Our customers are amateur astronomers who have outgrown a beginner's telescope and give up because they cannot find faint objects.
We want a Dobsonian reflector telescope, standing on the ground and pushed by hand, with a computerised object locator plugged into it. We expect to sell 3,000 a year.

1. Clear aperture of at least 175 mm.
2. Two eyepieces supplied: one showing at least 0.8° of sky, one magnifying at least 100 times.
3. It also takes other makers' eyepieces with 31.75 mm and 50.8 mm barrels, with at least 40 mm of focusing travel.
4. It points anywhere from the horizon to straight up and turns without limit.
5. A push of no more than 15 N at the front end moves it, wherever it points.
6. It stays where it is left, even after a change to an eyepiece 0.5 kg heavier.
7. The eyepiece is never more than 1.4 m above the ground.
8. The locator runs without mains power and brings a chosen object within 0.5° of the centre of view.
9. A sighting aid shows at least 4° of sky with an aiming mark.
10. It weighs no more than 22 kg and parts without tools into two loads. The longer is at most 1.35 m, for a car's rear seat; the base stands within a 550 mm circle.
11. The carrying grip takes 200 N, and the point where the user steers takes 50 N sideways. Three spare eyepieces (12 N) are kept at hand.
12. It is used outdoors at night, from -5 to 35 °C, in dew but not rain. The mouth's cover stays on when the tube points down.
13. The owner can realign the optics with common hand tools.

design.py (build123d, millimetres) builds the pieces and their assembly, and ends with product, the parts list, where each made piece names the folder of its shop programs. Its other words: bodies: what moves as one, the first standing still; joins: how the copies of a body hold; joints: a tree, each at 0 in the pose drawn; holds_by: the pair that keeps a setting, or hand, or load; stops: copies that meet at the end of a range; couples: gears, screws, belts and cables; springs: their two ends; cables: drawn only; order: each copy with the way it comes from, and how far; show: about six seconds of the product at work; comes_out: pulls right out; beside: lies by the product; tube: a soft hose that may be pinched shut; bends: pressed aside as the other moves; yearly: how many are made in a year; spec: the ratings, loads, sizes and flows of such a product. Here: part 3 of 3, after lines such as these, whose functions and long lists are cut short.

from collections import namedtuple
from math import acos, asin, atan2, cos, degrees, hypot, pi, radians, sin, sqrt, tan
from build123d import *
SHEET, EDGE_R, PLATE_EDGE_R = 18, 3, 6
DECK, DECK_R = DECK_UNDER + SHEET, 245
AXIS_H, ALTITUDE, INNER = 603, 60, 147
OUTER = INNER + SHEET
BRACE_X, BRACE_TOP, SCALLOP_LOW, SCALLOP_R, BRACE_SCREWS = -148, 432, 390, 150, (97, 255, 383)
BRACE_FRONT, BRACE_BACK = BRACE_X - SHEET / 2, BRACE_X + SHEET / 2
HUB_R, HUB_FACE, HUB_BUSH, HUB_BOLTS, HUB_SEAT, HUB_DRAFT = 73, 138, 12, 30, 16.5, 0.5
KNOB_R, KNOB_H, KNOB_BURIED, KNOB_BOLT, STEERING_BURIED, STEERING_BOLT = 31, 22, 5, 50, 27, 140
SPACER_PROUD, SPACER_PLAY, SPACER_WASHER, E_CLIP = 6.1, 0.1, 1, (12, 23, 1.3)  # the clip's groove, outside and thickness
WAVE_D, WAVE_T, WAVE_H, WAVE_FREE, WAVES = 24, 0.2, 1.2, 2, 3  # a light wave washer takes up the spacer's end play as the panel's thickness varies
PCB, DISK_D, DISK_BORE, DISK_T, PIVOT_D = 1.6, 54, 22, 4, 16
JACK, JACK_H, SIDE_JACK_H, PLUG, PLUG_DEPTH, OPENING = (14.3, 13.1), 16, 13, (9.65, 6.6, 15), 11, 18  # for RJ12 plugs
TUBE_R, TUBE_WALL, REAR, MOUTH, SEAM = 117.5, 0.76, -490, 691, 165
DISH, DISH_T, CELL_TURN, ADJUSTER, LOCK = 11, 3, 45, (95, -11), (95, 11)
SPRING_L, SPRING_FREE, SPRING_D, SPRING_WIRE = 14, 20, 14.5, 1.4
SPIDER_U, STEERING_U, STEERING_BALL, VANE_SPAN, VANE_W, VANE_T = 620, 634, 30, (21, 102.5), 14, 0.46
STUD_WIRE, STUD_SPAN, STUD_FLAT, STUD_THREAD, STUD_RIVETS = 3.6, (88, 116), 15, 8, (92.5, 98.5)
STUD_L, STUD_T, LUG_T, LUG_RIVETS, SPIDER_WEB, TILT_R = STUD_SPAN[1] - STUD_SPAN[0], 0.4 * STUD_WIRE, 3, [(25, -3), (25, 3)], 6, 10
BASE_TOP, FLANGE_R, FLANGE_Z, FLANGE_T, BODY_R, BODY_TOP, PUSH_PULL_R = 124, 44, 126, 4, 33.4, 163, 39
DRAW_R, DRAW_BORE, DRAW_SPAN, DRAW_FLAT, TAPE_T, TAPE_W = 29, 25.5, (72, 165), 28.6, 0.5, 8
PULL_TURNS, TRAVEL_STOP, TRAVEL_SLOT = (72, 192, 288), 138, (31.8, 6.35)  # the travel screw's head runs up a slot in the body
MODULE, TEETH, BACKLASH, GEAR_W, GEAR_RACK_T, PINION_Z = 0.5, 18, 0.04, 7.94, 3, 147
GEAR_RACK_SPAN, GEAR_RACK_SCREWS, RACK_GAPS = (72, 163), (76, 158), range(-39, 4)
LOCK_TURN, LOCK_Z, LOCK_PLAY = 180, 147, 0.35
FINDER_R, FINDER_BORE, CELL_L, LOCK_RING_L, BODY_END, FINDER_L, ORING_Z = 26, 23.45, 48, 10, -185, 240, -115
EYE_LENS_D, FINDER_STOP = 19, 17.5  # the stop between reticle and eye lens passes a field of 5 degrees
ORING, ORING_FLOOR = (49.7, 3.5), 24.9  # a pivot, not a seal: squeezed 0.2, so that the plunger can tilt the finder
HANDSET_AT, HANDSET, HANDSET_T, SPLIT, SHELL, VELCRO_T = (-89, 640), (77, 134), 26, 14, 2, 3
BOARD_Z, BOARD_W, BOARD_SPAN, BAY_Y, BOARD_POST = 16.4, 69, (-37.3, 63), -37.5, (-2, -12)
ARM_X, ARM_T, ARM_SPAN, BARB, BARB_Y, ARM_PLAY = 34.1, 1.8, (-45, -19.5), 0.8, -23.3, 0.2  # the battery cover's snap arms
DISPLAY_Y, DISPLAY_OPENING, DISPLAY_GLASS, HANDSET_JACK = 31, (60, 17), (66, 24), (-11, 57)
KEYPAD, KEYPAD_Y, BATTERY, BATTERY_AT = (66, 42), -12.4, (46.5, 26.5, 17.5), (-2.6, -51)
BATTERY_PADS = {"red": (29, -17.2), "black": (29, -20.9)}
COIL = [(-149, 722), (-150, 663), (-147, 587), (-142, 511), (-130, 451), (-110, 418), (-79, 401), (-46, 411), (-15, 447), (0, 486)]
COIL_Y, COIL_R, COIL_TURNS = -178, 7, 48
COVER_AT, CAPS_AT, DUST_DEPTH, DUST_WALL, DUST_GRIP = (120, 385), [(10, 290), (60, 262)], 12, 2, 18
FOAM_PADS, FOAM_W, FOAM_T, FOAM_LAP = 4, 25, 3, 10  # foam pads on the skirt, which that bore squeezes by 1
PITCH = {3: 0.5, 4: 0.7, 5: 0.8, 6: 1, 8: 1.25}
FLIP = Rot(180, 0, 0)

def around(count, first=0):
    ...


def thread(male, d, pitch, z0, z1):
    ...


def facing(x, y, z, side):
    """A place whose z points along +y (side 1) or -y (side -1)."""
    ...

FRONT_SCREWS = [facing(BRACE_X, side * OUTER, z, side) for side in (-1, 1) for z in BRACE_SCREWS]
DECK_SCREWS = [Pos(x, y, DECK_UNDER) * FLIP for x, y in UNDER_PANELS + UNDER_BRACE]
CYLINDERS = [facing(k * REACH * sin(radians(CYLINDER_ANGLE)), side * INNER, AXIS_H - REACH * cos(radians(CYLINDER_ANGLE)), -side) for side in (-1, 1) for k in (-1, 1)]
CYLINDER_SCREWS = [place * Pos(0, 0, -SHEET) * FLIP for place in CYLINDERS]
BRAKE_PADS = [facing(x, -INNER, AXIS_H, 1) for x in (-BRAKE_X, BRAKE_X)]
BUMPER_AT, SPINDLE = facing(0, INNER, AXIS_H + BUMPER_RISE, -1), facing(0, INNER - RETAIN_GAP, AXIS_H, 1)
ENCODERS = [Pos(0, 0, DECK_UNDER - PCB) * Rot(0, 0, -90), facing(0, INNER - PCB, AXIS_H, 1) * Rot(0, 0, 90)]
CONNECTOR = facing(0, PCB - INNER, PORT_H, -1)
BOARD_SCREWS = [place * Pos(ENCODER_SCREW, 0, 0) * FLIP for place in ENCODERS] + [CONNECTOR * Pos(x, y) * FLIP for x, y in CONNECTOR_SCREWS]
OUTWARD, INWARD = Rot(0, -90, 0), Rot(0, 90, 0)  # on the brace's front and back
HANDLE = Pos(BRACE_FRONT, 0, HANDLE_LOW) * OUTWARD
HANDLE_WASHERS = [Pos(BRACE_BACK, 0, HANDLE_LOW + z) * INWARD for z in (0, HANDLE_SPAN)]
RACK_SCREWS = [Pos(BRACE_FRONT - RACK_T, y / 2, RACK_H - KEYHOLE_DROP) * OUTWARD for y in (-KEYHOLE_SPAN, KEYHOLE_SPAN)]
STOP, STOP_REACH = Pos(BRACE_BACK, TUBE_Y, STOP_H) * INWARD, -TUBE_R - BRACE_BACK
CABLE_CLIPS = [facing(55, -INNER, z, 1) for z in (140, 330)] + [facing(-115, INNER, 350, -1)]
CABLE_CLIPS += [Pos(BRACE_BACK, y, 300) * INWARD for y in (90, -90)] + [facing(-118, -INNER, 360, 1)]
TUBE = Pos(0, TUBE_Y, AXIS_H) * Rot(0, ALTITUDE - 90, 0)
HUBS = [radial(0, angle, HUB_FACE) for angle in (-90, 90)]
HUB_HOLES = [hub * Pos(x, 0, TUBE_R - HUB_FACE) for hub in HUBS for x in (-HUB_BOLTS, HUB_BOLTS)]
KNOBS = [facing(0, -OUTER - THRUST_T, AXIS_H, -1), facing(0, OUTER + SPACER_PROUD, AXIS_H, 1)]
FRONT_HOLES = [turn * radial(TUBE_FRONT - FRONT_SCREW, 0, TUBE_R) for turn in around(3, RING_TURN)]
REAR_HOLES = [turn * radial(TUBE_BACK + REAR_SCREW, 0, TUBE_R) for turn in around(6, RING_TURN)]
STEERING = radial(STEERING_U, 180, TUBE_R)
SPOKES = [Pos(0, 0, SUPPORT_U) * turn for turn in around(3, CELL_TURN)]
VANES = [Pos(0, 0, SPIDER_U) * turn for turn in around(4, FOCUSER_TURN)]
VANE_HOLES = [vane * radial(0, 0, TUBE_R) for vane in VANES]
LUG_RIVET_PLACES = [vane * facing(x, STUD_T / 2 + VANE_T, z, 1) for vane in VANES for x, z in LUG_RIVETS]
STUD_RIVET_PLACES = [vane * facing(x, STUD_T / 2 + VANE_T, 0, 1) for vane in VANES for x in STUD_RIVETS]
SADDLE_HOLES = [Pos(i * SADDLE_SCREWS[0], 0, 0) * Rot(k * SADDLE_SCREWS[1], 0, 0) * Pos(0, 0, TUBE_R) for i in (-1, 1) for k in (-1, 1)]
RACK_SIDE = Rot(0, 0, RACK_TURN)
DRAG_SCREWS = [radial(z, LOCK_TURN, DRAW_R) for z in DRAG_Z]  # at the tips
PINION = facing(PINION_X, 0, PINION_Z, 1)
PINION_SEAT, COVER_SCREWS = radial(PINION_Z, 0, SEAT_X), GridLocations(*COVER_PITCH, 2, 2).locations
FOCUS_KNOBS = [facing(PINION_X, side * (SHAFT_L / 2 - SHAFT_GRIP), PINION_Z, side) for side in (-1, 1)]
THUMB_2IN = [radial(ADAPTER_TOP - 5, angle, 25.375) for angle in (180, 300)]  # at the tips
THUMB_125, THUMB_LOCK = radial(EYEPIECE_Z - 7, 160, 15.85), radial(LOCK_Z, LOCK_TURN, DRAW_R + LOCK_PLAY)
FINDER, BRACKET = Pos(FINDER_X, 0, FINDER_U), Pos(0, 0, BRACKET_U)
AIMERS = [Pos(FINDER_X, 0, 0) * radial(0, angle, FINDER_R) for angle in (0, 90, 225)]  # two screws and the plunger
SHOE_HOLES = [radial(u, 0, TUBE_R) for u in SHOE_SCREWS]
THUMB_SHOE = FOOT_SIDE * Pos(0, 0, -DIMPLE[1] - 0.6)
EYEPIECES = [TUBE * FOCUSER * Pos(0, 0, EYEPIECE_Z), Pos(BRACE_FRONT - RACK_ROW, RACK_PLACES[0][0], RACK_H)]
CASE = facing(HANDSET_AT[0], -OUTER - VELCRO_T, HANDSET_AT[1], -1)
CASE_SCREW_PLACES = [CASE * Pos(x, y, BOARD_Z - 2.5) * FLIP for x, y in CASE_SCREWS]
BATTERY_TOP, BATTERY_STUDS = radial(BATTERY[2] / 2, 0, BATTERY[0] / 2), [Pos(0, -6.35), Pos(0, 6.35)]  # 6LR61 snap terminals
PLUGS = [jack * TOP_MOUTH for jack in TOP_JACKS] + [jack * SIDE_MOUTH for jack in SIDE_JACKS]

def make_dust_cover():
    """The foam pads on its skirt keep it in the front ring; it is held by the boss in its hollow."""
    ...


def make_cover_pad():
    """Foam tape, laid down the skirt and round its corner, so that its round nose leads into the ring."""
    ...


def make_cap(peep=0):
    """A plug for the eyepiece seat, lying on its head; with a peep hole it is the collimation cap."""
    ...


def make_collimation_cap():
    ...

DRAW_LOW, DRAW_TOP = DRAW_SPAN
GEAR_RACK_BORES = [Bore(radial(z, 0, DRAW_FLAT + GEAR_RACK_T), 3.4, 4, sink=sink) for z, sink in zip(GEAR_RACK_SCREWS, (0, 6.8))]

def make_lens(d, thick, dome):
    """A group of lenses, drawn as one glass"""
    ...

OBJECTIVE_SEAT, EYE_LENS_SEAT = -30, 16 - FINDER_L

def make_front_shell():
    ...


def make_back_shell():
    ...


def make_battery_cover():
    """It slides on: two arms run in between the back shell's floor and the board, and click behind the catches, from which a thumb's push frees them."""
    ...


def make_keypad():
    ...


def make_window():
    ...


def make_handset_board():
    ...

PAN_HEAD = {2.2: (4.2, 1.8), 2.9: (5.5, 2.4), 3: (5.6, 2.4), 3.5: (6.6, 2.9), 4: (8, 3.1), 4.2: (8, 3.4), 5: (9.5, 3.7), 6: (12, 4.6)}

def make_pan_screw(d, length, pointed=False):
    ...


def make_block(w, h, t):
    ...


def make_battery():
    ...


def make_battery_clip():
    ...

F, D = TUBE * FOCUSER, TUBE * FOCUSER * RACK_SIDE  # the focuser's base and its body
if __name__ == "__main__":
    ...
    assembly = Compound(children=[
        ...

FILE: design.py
        TUBE * FINDER * Pos(0, 0, EYE_LENS_SEAT) * FLIP * make_lens(EYE_LENS_D, 13, 2.5),  # Eye lens-1
        facing(HANDSET_AT[0] + 13, -OUTER, HANDSET_AT[1] - 15, -1) * make_block(25, 36, VELCRO_T),  # Hook-and-loop tape-1
        CASE * make_front_shell(),  # Front shell-1
        CASE * make_back_shell(),  # Back shell-1
        CASE * make_battery_cover(),  # Battery cover-1

        CASE * make_keypad(),  # Keypad-1
        CASE * Pos(0, DISPLAY_Y, HANDSET_T - SHELL - 1) * make_window(),  # Window-1
        CASE * Pos(0, 0, BOARD_Z) * make_handset_board(),  # Handset board-1
        CASE * Pos(0, DISPLAY_Y, BOARD_Z + PCB) * make_block(*DISPLAY_GLASS, 4.5),  # Display-1
        CASE * Pos(*BATTERY_AT, SHELL) * make_battery(),  # Battery-1
        CASE * Pos(*BATTERY_AT, SHELL) * BATTERY_TOP * make_battery_clip(),  # Battery clip-1
        *[place * make_pan_screw(2.2, 9.5, True) for place in CASE_SCREW_PLACES],  # Case screw
        Pos(*COVER_AT, FOAM_T) * make_dust_cover(),  # Dust cover-1
        *[Pos(*COVER_AT, FOAM_T) * turn * make_cover_pad() for turn in around(FOAM_PADS)],  # Cover pad
        Pos(*CAPS_AT[0]) * make_collimation_cap(),  # Collimation cap-1
        Pos(*CAPS_AT[1]) * make_cap(),  # Focuser cap-1
    ])


# ======== The product
def made(name, material, finish, **more):
    return {name: {"folder": name.lower().replace(" ", "_"), "material": material, "finish": finish, **more}}


def bought(name, what, finish=None, **more):
    return {name: {"bought": what, **({"finish": finish} if finish else {}), **more}}


def unit(name, what, finish, material, grams, *threads):
    return bought(name, what, finish, material=material, grams=grams, **({"threads": list(threads)} if threads else {}))


def copies(name, *numbers):
    """Those numbers, or all up to one number."""
    return [f"{name}-{k}" for k in (range(1, numbers[0] + 1) if len(numbers) == 1 else numbers)]


def way(place, direction=(0, 0, 1)):
    return [round(v, 5) for v in (place * Pos(direction)).position - place.position]


def point(place, *at):
    return [round(v, 3) for v in (place * Pos(*(at or (0, 0, 0)))).position]


def put(what, place=Pos(), travel=40, direction=(0, 0, 1)):
    return {"put": what if isinstance(what, list) else [what], "from": way(place, direction), "travel": travel}

def each(name, places, travel=30, frame=Pos(), first=1):
    return [put(f"{name}-{first + k}", frame * place, travel) for k, place in enumerate(places)]


def group(name, first, *steps):
    return {"group": name, "steps": [{"put": [first]}, *steps]}


def lead(start, end, *between):
    """A cable from one plug to another, wired pin to pin."""
    out = PLUG[2] - PLUG_DEPTH
    return [["rocker", point(PLUGS[start], 0, 0, out), way(PLUGS[start])], *[["rocker", *p] for p in between], ["rocker", point(PLUGS[end], 0, 0, out), way(PLUGS[end], (0, 0, -1))]]


def clipped(k, heading):
    return point(CABLE_CLIPS[k], 0, 0, 3), heading

def coils():
    path = Edge.make_spline([(x, COIL_Y, z) for x, z in COIL])
    for k in range(4 * COIL_TURNS + 1):
        at, along = path @ (k / 4 / COIL_TURNS), path % (k / 4 / COIL_TURNS)
        out = Vector(0, -1, 0).rotate(Axis((0, 0, 0), along), 90 * k)
        yield [round(v, 2) for v in at + out * COIL_R], [round(v, 3) for v in (along.cross(out) + along * 0.25).normalized()]


UP, DOWN, BLACK, SATIN, WOOD = (0, 0, 1), (0, 0, -1), "black plastic", "#1c1c1e paint", "#29292b paint"
CAST, ALU, ANODISED, DARK = "aluminium A380", "aluminium 6061-T6", "black anodised", "black zinc steel"
FOCUS_RANGE = [BODY_TOP - DRAW_SPAN[1], TRAVEL_STOP - GEAR_RACK_SCREWS[0] - PAN_HEAD[3][0] / 2]
PINION_RATIO = pi * MODULE * TEETH / 360
lip_x, lip_z = -BRACE_FRONT - EDGE_R, AXIS_H - SCALLOP_LOW + EDGE_R
LOWEST = -degrees(atan2(lip_z, lip_x) - asin((TUBE_R + EDGE_R + 0.15) / hypot(lip_x, lip_z)))
THREADS = {"Vane stud": [thread(True, 4, 0.7, STUD_L - STUD_THREAD, STUD_L)], "Spider nut": [thread(False, 4, 0.7, -8, 4)],
           "Drawtube": [thread(True, 56, 1, DRAW_TOP + 2, DRAW_TOP + 7)], "Wide adapter": [thread(False, 56, 1, DRAW_TOP, DRAW_TOP + 8)],
           "Eyepiece barrel": [thread(True, 30, 0.75, 1.5, 5), thread(False, 28.5, 0.6, -28, -23)], "Long housing": [thread(False, 30, 0.75, 0, 6)], "Short housing": [thread(False, 30, 0.75, 0, 6)],
           "Finder body": [thread(True, 52, 1, -62, -39), thread(False, 48, 1, BODY_END, BODY_END + 8)], "Finder tail": [thread(True, 48, 1, BODY_END + 2, BODY_END + 6)],
           "Finder cell": [thread(False, 52, 1, -CELL_L, -35)], "Lock ring": [thread(False, 52, 1, -CELL_L - LOCK_RING_L, -CELL_L)]}
PIECES = [
    *[made(name, "MDF", WOOD) for name in ("Ground plate", "Top plate", "Near panel", "Far panel", "Brace")],
    made("Bearing track", "phenolic laminate", BLACK), made("Dust cover", "ASA", BLACK), made("Collimation cap", "PP", BLACK),
    made("Foot", "PP", BLACK), made("Azimuth pad", "PTFE", "white plastic"), made("Bushing", "brass C360", "brass"),
    made("Bearing cylinder", "HDPE", "white plastic"),
    made("Brake pad", "acetal (POM)", "white plastic"), made("Bumper", "acetal (POM)", BLACK), made("Retaining spacer", "PA6", BLACK), made("Port ring", "PET", "#d8d8d8 plastic"),
    *[made(name, "bakelite", BLACK) for name in ("Handle", "Knob", "Steering knob")],
    made("Eyepiece rack", "aluminium 5052-H32", SATIN), *[made(name, "FR4", "green") for name in ("Encoder board", "Connector board", "Handset board")],
    made("Tube", "steel DC01", "#6c6c6e paint", inside="black paint"), made("Altitude hub", "ASA", BLACK),
    *[made(name, CAST, SATIN) for name in ("Front ring", "Rear ring", "Mirror support", "Spider hub", "Focuser base", "Focuser body", "Finder bracket")],
    made("Cell spring", "stainless steel 304", "stainless steel"), made("Cork pad", "cork", "cork"), made("Mirror clip", "rubber EPDM", "black rubber"),
    made("Clip plate", "steel DC01", DARK), made("Vane", "steel DC01", SATIN), made("Vane stud", "cold-heading steel C10C", DARK),
    made("Spider nut", "brass C360", "nickel"), made("Gear rack", "brass C360", "brass"), made("Pinion", "brass C360", "brass"), made("Pinion shaft", "stainless steel 303", "stainless steel"),
    made("Spring plate", "stainless spring steel 301", "stainless steel", flexible=True),
    made("Finder shoe", "aluminium 6063-T6", ANODISED), *[made(name, ALU, "chrome", inside="black paint") for name in ("Drawtube", "Eyepiece barrel")],
    *[made(name, ALU, ANODISED) for name in ("Steering arm", "Secondary holder", "Wide adapter", "Narrow adapter", "Long housing", "Short housing", "Long field stop", "Short field stop",
                                             "Finder body", "Finder cell", "Lock ring", "Finder tail")],
    *[made(name, "ABS", "#222224 plastic") for name in ("Pinion cover", "Focus knob", "Front shell", "Back shell", "Battery cover")],
    made("Eyecup", "rubber EPDM", "black rubber"), made("Keypad", "silicone", "#c4c4c4 plastic"), made("Window", "acrylic", "clear"),
    bought("Base screw", "WOOD 5x50", DARK), bought("Foot screw", "TAPPING 4.2x16"), bought("Rack screw", "TAPPING 3.5x16", DARK), bought("Board screw", "TAPPING 2.9x13"),
    bought("Case screw", "TAPPING 2.2x9.5"), bought("Pivot bolt", "ISO4017 M6x60"), bought("Lock nut", "ISO7040 M6"), bought("Cylinder screw", "ISO7045 M6x40", DARK),
    bought("Handle screw", "ISO4017 M6x30"), bought("Handle washer", "ISO7089 M6"), bought("Stop washer", "ISO7089 M6"),
    bought("Hub screw", "ISO7045 M5x12"), bought("Hub screw nut", "ISO7040 M5", DARK), bought("Knob bolt", f"ISO4017 M8x{KNOB_BOLT}"),
    bought("Spacer clip", f"DIN6799 {E_CLIP[0]}"), unit("Steering bolt", f"hexagon bolt M6x{STEERING_BOLT}, 8.8, thread 24 long", DARK, "steel", 34, thread(True, 6, 1, -STEERING_BOLT, 24 - STEERING_BOLT)), bought("Steering nut", "ISO7040 M6", DARK),
    bought("Ring screw", "ISO7045 M4x8", DARK), bought("Clip screw", "ISO7045 M3x12", DARK), bought("Holder screw", "ISO7045 M4x25", DARK),
    bought("Hub rivet", f"RIVET 2x{LUG_T + VANE_T:.2f}", DARK), bought("Stud rivet", f"RIVET 2x{STUD_T + VANE_T:.1f}", DARK), bought("Tilt screw", "ISO4026 M4x20"),
    bought("Saddle screw", "ISO7045 M4x10"), bought("Saddle nut", "ISO4032 M4", DARK), bought("Shoe screw", "ISO7045 M4x12"), bought("Shoe nut", "ISO4032 M4", DARK),
    bought("Pull screw", "ISO7045 M3x10"), bought("Push screw", "ISO4026 M3x8"), bought("Travel screw", "ISO7045 M3x6"), bought("Gear rack screw", "ISO10642 M3x6"),
    bought("Cover screw", "ISO7045 M3x10"), bought("Finder O-ring", f"ORING {ORING[0]}x{ORING[1]}"),
    *[unit(name, "needle thrust bearing AXK 0821 with two races, 8 x 21 x 4, stainless", "stainless steel", "steel", grams) for name, grams in (("Thrust race", 2), ("Thrust bearing", 4))],
    unit("Nylon washer", "nylon washer 16.2 x 28 x 1", BLACK, "PA6", 0.5), unit("Focuser cap", "dust plug for a 1.25 in eyepiece seat", BLACK, "PP", 3),
    bought("Wave washer", f"wave spring washer 16.2 x {WAVE_D} x {WAVE_T}, {WAVES} waves, free height {WAVE_FREE}, 20 N at {WAVE_H}", "stainless steel",
           material="stainless spring steel 301", grams=0.4, flexible=True),
    unit("Cover pad", f"self-adhesive soft EPDM foam tape {FOAM_W} x {FOAM_T}, 22 long", "black rubber", "foam", 0.2),
    unit("Drag screw", "nylon-tipped set screw M4x8 with locking patch", "stainless steel", "steel", 0.6, thread(True, 4, 0.7, -8, 0)),
    unit("Fender washer", "fender washer 6.4 x 25 x 1.6", "zinc steel", "steel", 6), unit("Stop shim", "shim washer 6.4 x 12 x 0.8", "zinc steel", "steel", 0.5),
    unit("Stop spacer", "nylon spacer 6.4 x 12 x 12.5", "white plastic", "PA6", 1),
    *[unit(name, "drive-in T-nut M6 x 12", DARK, "steel", 5, thread(False, 6, 1, -12, 1.2)) for name in ("Stop nut", "Cylinder nut")],
    unit("Hub bush", "knurled and grooved moulding-in bush M8, 12 x 12", "brass", "brass", 6, thread(False, 8, 1.25, 0, HUB_BUSH)),
    unit("Stop knob", "knurled thumb screw DIN 653 M6x30", "zinc steel", "steel", 23, thread(True, 6, 1, 0, 30)),
    unit("Handle bush", "closed moulding-in bush DIN 16903 M6", "brass", "brass", 3, thread(False, 6, 1, 0, 12.5)),
    unit("Adjusting screw", "knurled thumb screw M5x20", "chrome", "steel", 9, thread(True, 5, 0.8, 0, 20)),
    unit("Cell lock screw", "knurled thumb screw M4x20", "chrome", "steel", 4, thread(True, 4, 0.7, 0, 20)),
    unit("Thumbscrew", "knurled thumb screw M4x10", "chrome", "steel", 3, thread(True, 4, 0.7, 0, 10)),
    unit("Aiming screw", "nylon thumb screw M5x16", BLACK, "PA6", 1, thread(True, 5, 0.8, 0, 16)),
    unit("Spring plunger", "spring plunger M6, 4 mm stroke, 30 N", "chrome", "steel", 7, thread(True, 6, 1, 1.5, 8.5)),
    unit("Guide tape", "self-adhesive nylon glide tape 8 x 35 x 0.5", "white plastic", "PA6", 0.3),
    unit("Primary mirror", "parabolic mirror 203 x 32, focal length 1200, aluminised", "chrome", "glass", 2500),
    unit("Secondary mirror", "elliptical flat mirror, minor axis 47, aluminised", "chrome", "glass", 55),
    unit("Long lens group", "pair of achromatic doublets 27 x 15, focal length 25", "clear", "glass", 28),
    unit("Short lens group", "pair of achromatic doublets 13 x 9, focal length 10", "clear", "glass", 4),
    unit("Objective", "achromatic lens 52 x 9, focal length 185", "clear", "glass", 55), unit("Eye lens", f"lens group {EYE_LENS_D} x 13, focal length 20", "clear", "glass", 10),
    unit("Reticle", f"glass reticle {EYE_LENS_D} x 1.5, crosshairs etched on its seating face", "clear", "glass", 1),
    unit("Encoder disk", "plastic-bonded multipole ring magnet 54 x 22 x 4, 72 poles", "dark grey plastic", "ferrite", 27),
    unit("Upright jack", "modular jack RJ12, top entry", BLACK, "PBT", 3), unit("Side jack", "modular jack RJ12, side entry", BLACK, "PBT", 3),
    unit("Modular plug", "modular plug RJ12", "dark grey plastic", "PC", 1), unit("Hook-and-loop tape", "self-adhesive hook-and-loop pair 25 x 36", BLACK, "PA6", 2),
    unit("Cable clip", "self-adhesive cable clip for 3.5 mm", BLACK, "PA6", 0.4),
    unit("Display", "LCD module 2 x 16 with backlight, 5 V 0.1 W", "#a8aaa4 plastic", "glass", 15),
    unit("Battery", "9 V alkaline battery 6LR61", "dark grey paint", "steel", 46), unit("Battery clip", "9 V battery clip with leads", BLACK, "PVC", 2),
]
PIECES = {name: piece | ({"threads": THREADS[name]} if name in THREADS else {}) for entry in PIECES for name, piece in entry.items()}


def eyepiece(k, size):
    return group(f"{size} eyepiece", f"{size} housing-1", *[put(name, EYEPIECES[k], 40, DOWN) for name in (f"{size} lens group-1", f"{size} field stop-1", f"Eyepiece barrel-{k + 1}")],
                 put(f"Eyecup-{k + 1}", EYEPIECES[k], 15))


ROCKER = group(
    "rocker", "Brace-1", put("Near panel-1", direction=(0, -1, 0)), put("Far panel-1", direction=(0, 1, 0)), put("Top plate-1", direction=DOWN), put("Bearing track-1", direction=DOWN),
    *each("Base screw", FRONT_SCREWS + DECK_SCREWS, 60), *each("@cylinder", CYLINDERS), *each("Cylinder screw", CYLINDER_SCREWS, 50), *each("Brake pad", BRAKE_PADS),
    put("Bumper-1", BUMPER_AT), *[put(f"@encoder-{k + 1}", place, 30, DOWN) for k, place in enumerate(ENCODERS)], put("@connector", CONNECTOR, 30, DOWN),
    *each("Board screw", BOARD_SCREWS), put("Stop nut-1", OUTWARD), put("@handle", HANDLE), *each("Handle washer", HANDLE_WASHERS), *each("Handle screw", HANDLE_WASHERS, 40),
    put("Eyepiece rack-1", OUTWARD), *each("Rack screw", RACK_SCREWS, 20),
    *[put(name, STOP) for name in ("Stop washer-1", "Stop washer-2", "Stop shim-1", "Stop spacer-1", "Stop knob-1")], put("Port ring-1", KNOBS[0]),
    *each("Cable clip", CABLE_CLIPS, 10))
CELL = group(
    "cell", "Mirror support-1", put(copies("Cork pad", 3), TUBE), put("Primary mirror-1", TUBE), put(copies("Mirror clip", 3), TUBE), put(copies("Clip plate", 3), TUBE),
    put(copies("Clip screw", 6), TUBE), *[put(names, TUBE, 40, DOWN) for names in (copies("Cell spring", 3), "Rear ring-1", copies("Adjusting screw", 3), copies("Cell lock screw", 3))])
SPIDER = group(
    "spider", "Spider hub-1", *[put(f"Vane-{k + 1}", TUBE * place, 10, (0, 1, 0)) for k, place in enumerate(VANES)], *each("Hub rivet", LUG_RIVET_PLACES, 8, TUBE),
    *[put(f"Vane stud-{k + 1}", TUBE * place, 10, (0, -1, 0)) for k, place in enumerate(VANES)], *each("Stud rivet", STUD_RIVET_PLACES, 8, TUBE),
    put("@secondary", TUBE, 30, DOWN), put("Holder screw-1", TUBE), put(copies("Tilt screw", 3), TUBE))
FOCUSER_STEPS = group(
    "focuser", "Focuser body-1", *[put(name, D, 40) for name in copies("Guide tape", 2)], put("@drawtube", D, 100), put("Travel screw-1", D * GEAR_RACK_BORES[0].place, 10),
    *each("Drag screw", DRAG_SCREWS, 12, D), put("Focuser base-1", D, 60, DOWN), put(copies("Pull screw", 3), D, 60), put(copies("Push screw", 3), D, 60),
    *[put(name, D * PINION_SEAT, 20) for name in ("@pinion", "Spring plate-1", "Pinion cover-1", copies("Cover screw", 4))], put("Wide adapter-1", D))
FINDER_STEPS = group(
    "finder", "Finder body-1", put("@tail", TUBE, 20, DOWN), put("Finder O-ring-1", TUBE, 90), put("Lock ring-1", TUBE),
    put("Finder cell-1", TUBE), put("Objective-1", TUBE), put("Finder bracket-1", TUBE, 140, DOWN),
    *each("Aiming screw", AIMERS[:2], 20, TUBE), put("Spring plunger-1", TUBE * AIMERS[2], 20))
OPTICS = group(
    "tube", "Tube-1", *each("@hub", HUBS, 30, TUBE), *each("Hub screw", HUB_HOLES, 40, TUBE),
    *[{"put": [f"Hub screw nut-{k + 1}"], "path": [way(TUBE * place, (0, 0, -20)), way(TUBE, (0, 0, REAR - 50))]} for k, place in enumerate(HUB_HOLES)],
    put("Finder shoe-1", TUBE * SHOE_HOLES[0]), *each("Shoe screw", SHOE_HOLES, 30, TUBE), *each("Shoe nut", [p * FLIP for p in SHOE_HOLES], 20, TUBE),
    put("@focuser", F, 60), *each("Saddle screw", SADDLE_HOLES, 12, F), *each("Saddle nut", [p * FLIP for p in SADDLE_HOLES], 15, F),
    put("@spider", TUBE, 200), *each("Spider nut", VANE_HOLES, 20, TUBE), put("Front ring-1", TUBE), *each("Ring screw", FRONT_HOLES, 15, TUBE),
    put("Steering arm-1", TUBE * STEERING), put("@steering", TUBE * STEERING, 130), put("Steering nut-1", TUBE * STEERING, 20, DOWN),
    put("@cell", TUBE, 70, DOWN), *each("Ring screw", REAR_HOLES, 15, TUBE, 4))
HANDSET_STEPS = group(
    "handset", "Front shell-1", *[put(name, CASE, 30, DOWN) for name in ("Window-1", "Keypad-1", "@main board", "Back shell-1", copies("Case screw", 4), "@battery")],
    {"put": ["Battery cover-1"], "path": [way(CASE, (0, BAY_Y - ARM_SPAN[1] - 1, 0)), way(CASE, (0, 0, -30))]})
COVER_PADS, CAPS = copies("Cover pad", FOAM_PADS), ["Collimation cap-1", "Focuser cap-1"]
ORDER = [  # the bushes of handle and hubs and the bolts of the knobs are moulded in, not put in
    {"put": ["Ground plate-1"]}, put(copies("Foot", 3), direction=DOWN), put(copies("Foot screw", 3), direction=DOWN), put(copies("Azimuth pad", 3)),
    put("Fender washer-1", direction=DOWN), put("Pivot bolt-1", travel=70, direction=DOWN), put("Bushing-1", travel=50), put("Encoder disk-1", travel=50),
    *[group(f"cylinder-{k + 1}", f"Bearing cylinder-{k + 1}", put(f"Cylinder nut-{k + 1}", place, 15)) for k, place in enumerate(CYLINDERS)],
    *[group(f"encoder-{k + 1}", f"Encoder board-{k + 1}", put(f"Upright jack-{k + 1}", place, 10)) for k, place in enumerate(ENCODERS)],
    group("connector", "Connector board-1", put("Upright jack-3", CONNECTOR, 10), put(copies("Side jack", 2), CONNECTOR, 10, DOWN)),
    group("handle", "Handle-1", put(copies("Handle bush", 2), HANDLE, 20, DOWN)),
    ROCKER, put("@rocker", travel=60), put("Fender washer-2"), put("Lock nut-1"),
    group("spindle", "Retaining spacer-1", put("Encoder disk-2", SPINDLE)), put("@spindle", SPINDLE, 40, DOWN),
    put("Wave washer-1", SPINDLE), put("Nylon washer-1", SPINDLE), put("Spacer clip-1", SPINDLE, 20, (-1, 0, 0)),
    *[group(f"hub-{k + 1}", f"Altitude hub-{k + 1}", put(f"Hub bush-{k + 1}", TUBE * place, 30, DOWN)) for k, place in enumerate(HUBS)],
    group("steering", "Steering bolt-1", put("Steering knob-1", TUBE * STEERING)),
    group("drawtube", "Drawtube-1", put("Gear rack-1", D * PINION_SEAT, 10), put("Gear rack screw-1", D * PINION_SEAT, 10)),
    group("pinion", "Pinion shaft-1", put("Pinion-1", D * PINION, 60), *each("Focus knob", FOCUS_KNOBS, 15, D)), FOCUSER_STEPS,
    group("secondary", "Secondary holder-1", put("Secondary mirror-1", TUBE, 20, DOWN)), SPIDER, CELL, OPTICS, put("@tube", travel=700),
    put(["Thrust race-1", "Thrust bearing-1"], KNOBS[0]),
    *[group(f"knob-{k + 1}", f"Knob bolt-{k + 1}", put(f"Knob-{k + 1}", place)) for k, place in enumerate(KNOBS)], *each("@knob", KNOBS, 50),
    group("tail", "Finder tail-1", put("Reticle-1", TUBE), put("Eye lens-1", TUBE, 20, DOWN)), FINDER_STEPS, put("@finder", TUBE, 60), put("Thumbscrew-5", TUBE * THUMB_SHOE, 15),
    put("Narrow adapter-1", F), eyepiece(0, "Long"), put("@Long eyepiece", F), *each("Thumbscrew", [*THUMB_2IN, THUMB_125, RACK_SIDE * THUMB_LOCK], 12, F),
    eyepiece(1, "Short"), put("@Short eyepiece"),
    group("main board", "Handset board-1", put("Display-1", CASE, 10), put("Side jack-3", CASE, 10, DOWN)),
    group("battery", "Battery-1", put("Battery clip-1", CASE, 10, (1, 0, 0))), HANDSET_STEPS,
    put("Hook-and-loop tape-1", CASE), put("@handset", CASE), *each("Modular plug", PLUGS, 14), put(CAPS),
    group("dust cover", "Dust cover-1", put(COVER_PADS, direction=DOWN)), put("@dust cover"),
]


def members(step):
    """All copies that a group brings."""
    groups = {s["group"]: s for s in ORDER if "group" in s}
    return [copy for s in step["steps"] for name in s["put"] for copy in (members(groups[name[1:]]) if name[0] == "@" else [name])]

DRAWTUBE_BODY = ["Drawtube-1", "Gear rack-1", "Gear rack screw-1", "Travel screw-1", "Wide adapter-1", "Narrow adapter-1", *copies("Thumbscrew", 3), *members(eyepiece(0, "Long"))]
PINION_BODY = ["Pinion shaft-1", "Pinion-1", *copies("Focus knob", 2)]
TUBE_BODY = [copy for copy in members(OPTICS) if copy not in DRAWTUBE_BODY + PINION_BODY] + members(FINDER_STEPS)
TUBE_BODY += ["Knob-2", "Knob bolt-2", "Retaining spacer-1", "Encoder disk-2", "Spacer clip-1", "Thumbscrew-5"]
ROCKER_BODY = members(ROCKER) + members(HANDSET_STEPS) + members(eyepiece(1, "Short")) + ["Wave washer-1", "Nylon washer-1", "Thrust race-1", "Hook-and-loop tape-1", *copies("Modular plug", 6)]
WALL_Y, BATTERY_END = INNER - 3, BATTERY_AT[0] + BATTERY[0] / 2 + 5

product = {
    "name": "Dobsonian reflector telescope, 203 mm, with object locator",
    "yearly": 3000,
    "pieces": PIECES,
    "bodies": {"ground": [], "rocker": ROCKER_BODY, "tube": TUBE_BODY, "drawtube": DRAWTUBE_BODY, "pinion": PINION_BODY, "lock screw": ["Thumbscrew-4"],
               "tension knob": ["Knob-1", "Knob bolt-1", "Thrust bearing-1"]},
    "joins": [
        *[[f"Cylinder nut-{k}", f"Bearing cylinder-{k}", "press"] for k in (1, 2, 3, 4)], ["Stop nut-1", "Brace-1", "press"],  # driven in, held by their prongs
        ["Battery clip-1", "Battery-1", "press"],  # sprung studs that snap on and off by hand
        ["Eyecup-1", "Long housing-1", "press"], ["Eyecup-2", "Short housing-1", "press"],  # stretched on
        *[join for k in (1, 2) for join in (
            [f"Brake pad-{k}", "Near panel-1", "press"], [f"Handle bush-{k}", "Handle-1", "overmould"], [f"Knob bolt-{k}", f"Knob-{k}", "overmould"],
            [f"Hub bush-{k}", f"Altitude hub-{k}", "overmould"], [f"Focus knob-{k}", "Pinion shaft-1", "press"], [f"Guide tape-{k}", "Focuser body-1", "glue"],
            [f"Upright jack-{k}", f"Encoder board-{k}", "solder"], [f"Side jack-{k}", "Connector board-1", "solder"])],
        *[join for k in (1, 2, 3) for join in (
            [f"Cork pad-{k}", "Mirror support-1", "glue"], [f"Modular plug-{k}", f"Upright jack-{k}", "snap"], [f"Modular plug-{k + 3}", f"Side jack-{k}", "snap"])],
        ["Upright jack-3", "Connector board-1", "solder"], ["Side jack-3", "Handset board-1", "solder"], ["Display-1", "Handset board-1", "solder"],
        ["Steering bolt-1", "Steering knob-1", "overmould"], ["Pinion-1", "Pinion shaft-1", "press"], ["Secondary mirror-1", "Secondary holder-1", "glue"],
        ["Objective-1", "Finder cell-1", "glue"], ["Eye lens-1", "Finder tail-1", "glue"], ["Reticle-1", "Finder tail-1", "glue"],
        ["Encoder disk-1", "Ground plate-1", "glue"], ["Encoder disk-2", "Retaining spacer-1", "glue"], ["Spacer clip-1", "Retaining spacer-1", "snap"],
        ["Bearing track-1", "Top plate-1", "glue"], ["Bumper-1", "Far panel-1", "press"], ["Battery cover-1", "Back shell-1", "snap"],
        ["Short housing-1", "Eyepiece rack-1", "rests"], ["Port ring-1", "Near panel-1", "glue"], ["Window-1", "Front shell-1", "glue"],
        *[[pad, "Dust cover-1", "glue"] for pad in COVER_PADS],
        *[[clip, board, "glue"] for clip, board in zip(copies("Cable clip", 6), ["Near panel-1"] * 2 + ["Far panel-1"] + ["Brace-1"] * 2 + ["Near panel-1"])],
        ["Hook-and-loop tape-1", "Near panel-1", "glue"], ["Hook-and-loop tape-1", "Back shell-1", "glue"],  # its two halves part, and the handset lifts off
    ],
    "joints": [  # the retaining knob and the collimating, aiming and clamping screws are set by hand too, and stand as set
        {"name": "azimuth", "type": "hinge", "on": "ground", "moves": "rocker", "at": [0, 0, DECK], "axis": UP},
        {"name": "altitude", "type": "hinge", "on": "rocker", "moves": "tube", "at": [0, 0, AXIS_H], "axis": [0, 1, 0], "range": [LOWEST - ALTITUDE, 90 - ALTITUDE],
         "holds_by": ["Brake pad-1", "Altitude hub-1"]},
        {"name": "tension", "type": "screw", "on": "tube", "moves": "tension knob", "at": point(KNOBS[0]), "axis": way(KNOBS[0], DOWN), "pitch": PITCH[8],
         "range": [-16 * 360, 0], "comes_out": True},
        {"name": "focus knob", "type": "hinge", "on": "tube", "moves": "pinion", "at": point(D * PINION), "axis": way(D * PINION), "range": [z / PINION_RATIO for z in FOCUS_RANGE],
         "holds_by": ["Spring plate-1", "Pinion shaft-1"]},
        {"name": "focus", "type": "slide", "on": "tube", "moves": "drawtube", "at": point(F, 0, 0, PINION_Z), "axis": way(F), "range": FOCUS_RANGE},
        {"name": "focus lock", "type": "screw", "on": "tube", "moves": "lock screw", "at": point(D * THUMB_LOCK), "axis": way(D * THUMB_LOCK, DOWN), "pitch": PITCH[4],
         "range": [0, 360 * LOCK_PLAY / PITCH[4]]},  # from free to tight; it can also be backed right out
    ],
    "couples": [{"follows": "focus", "drive": "focus knob", "ratio": PINION_RATIO, "between": ["Gear rack-1", "Pinion-1"]}],
    "stops": [
        {"joint": "altitude", "at": 90 - ALTITUDE, "between": ["Tube-1", "Stop knob-1"]}, {"joint": "altitude", "at": LOWEST - ALTITUDE, "between": ["Tube-1", "Brace-1"]},
        {"joint": "focus", "at": FOCUS_RANGE[0], "between": ["Wide adapter-1", "Focuser body-1"]}, {"joint": "focus", "at": FOCUS_RANGE[1], "between": ["Travel screw-1", "Focuser body-1"]},
    ],
    "bends": [["Spring plate-1", "Pinion shaft-1"]],
    "springs": [{"copy": f"Cell spring-{k + 1}", "from": ["tube", point(TUBE * spoke, *ADJUSTER, -SPRING_L)], "to": ["tube", point(TUBE * spoke, *ADJUSTER, 0)]} for k, spoke in enumerate(SPOKES)],
    "cables": [
        {"d": 4.5, "finish": "black rubber", "through": lead(5, 2, [(-118, COIL_Y, 733), (-1, 0, 0.2)], *coils())},
        {"d": 3.5, "finish": "black rubber", "through": lead(0, 4, [(15, -75, DECK + 8), (0.5, -1, -0.3)], [(55, -WALL_Y, DECK + 30), UP], clipped(0, UP), clipped(1, UP))},
        {"d": 3.5, "finish": "black rubber", "through": lead(1, 3, [(-20, OUTER + 5, 500), (-0.4, 0, -1)], [(-43, INNER + 9, 466), (-0.3, -1, 0)], [(-95, WALL_Y, 420), (-0.6, 0, -1)],
                                                             clipped(2, DOWN), clipped(3, (0, -1, 0)), clipped(4, (0, -1, 0)), clipped(5, UP),
                                                             [(-80, -WALL_Y, 460), (0.7, 0, 1)], [(-30, -WALL_Y + 2, 479), (1, 0, 0)])},
        *[{"d": 1.2, "finish": f"{colour} plastic", "through": [["rocker", point(CASE, BATTERY_END, BATTERY_AT[1] + 8, z), way(CASE, (1, 0, 0))],
                                                                 ["rocker", point(CASE, pad[0], BAY_Y, z), way(CASE, (0, 1, 0))], ["rocker", point(CASE, *pad, BOARD_Z), way(CASE)]]}
          for (colour, pad), z in zip(BATTERY_PADS.items(), (8, 11))],
    ],
    "order": ORDER,
    "beside": ["Dust cover-1", *COVER_PADS, *CAPS],
    "show": [{"move": {"azimuth": 40, "altitude": -45}, "seconds": 2}, {"move": {"azimuth": -25, "altitude": 25}, "seconds": 2},
             {"move": {"focus knob": 385}, "seconds": 1}, {"light": True, "seconds": 0.5}, {"move": {"azimuth": 0, "altitude": 0, "focus knob": 0}, "seconds": 1.5}],
    "spec": {"volts": 9, "grams": 18960, "work": [{"drive": "focus knob", "by": "finger", "out": "focus", "travel": 60, "newtons": 6}],
             "loads": [{"on": "Handle-1", "newtons": 200, "way": UP}, {"on": "Steering knob-1", "newtons": 50, "way": [0, 1, 0]}, {"on": "Eyepiece rack-1", "newtons": 12, "way": DOWN}]},
}
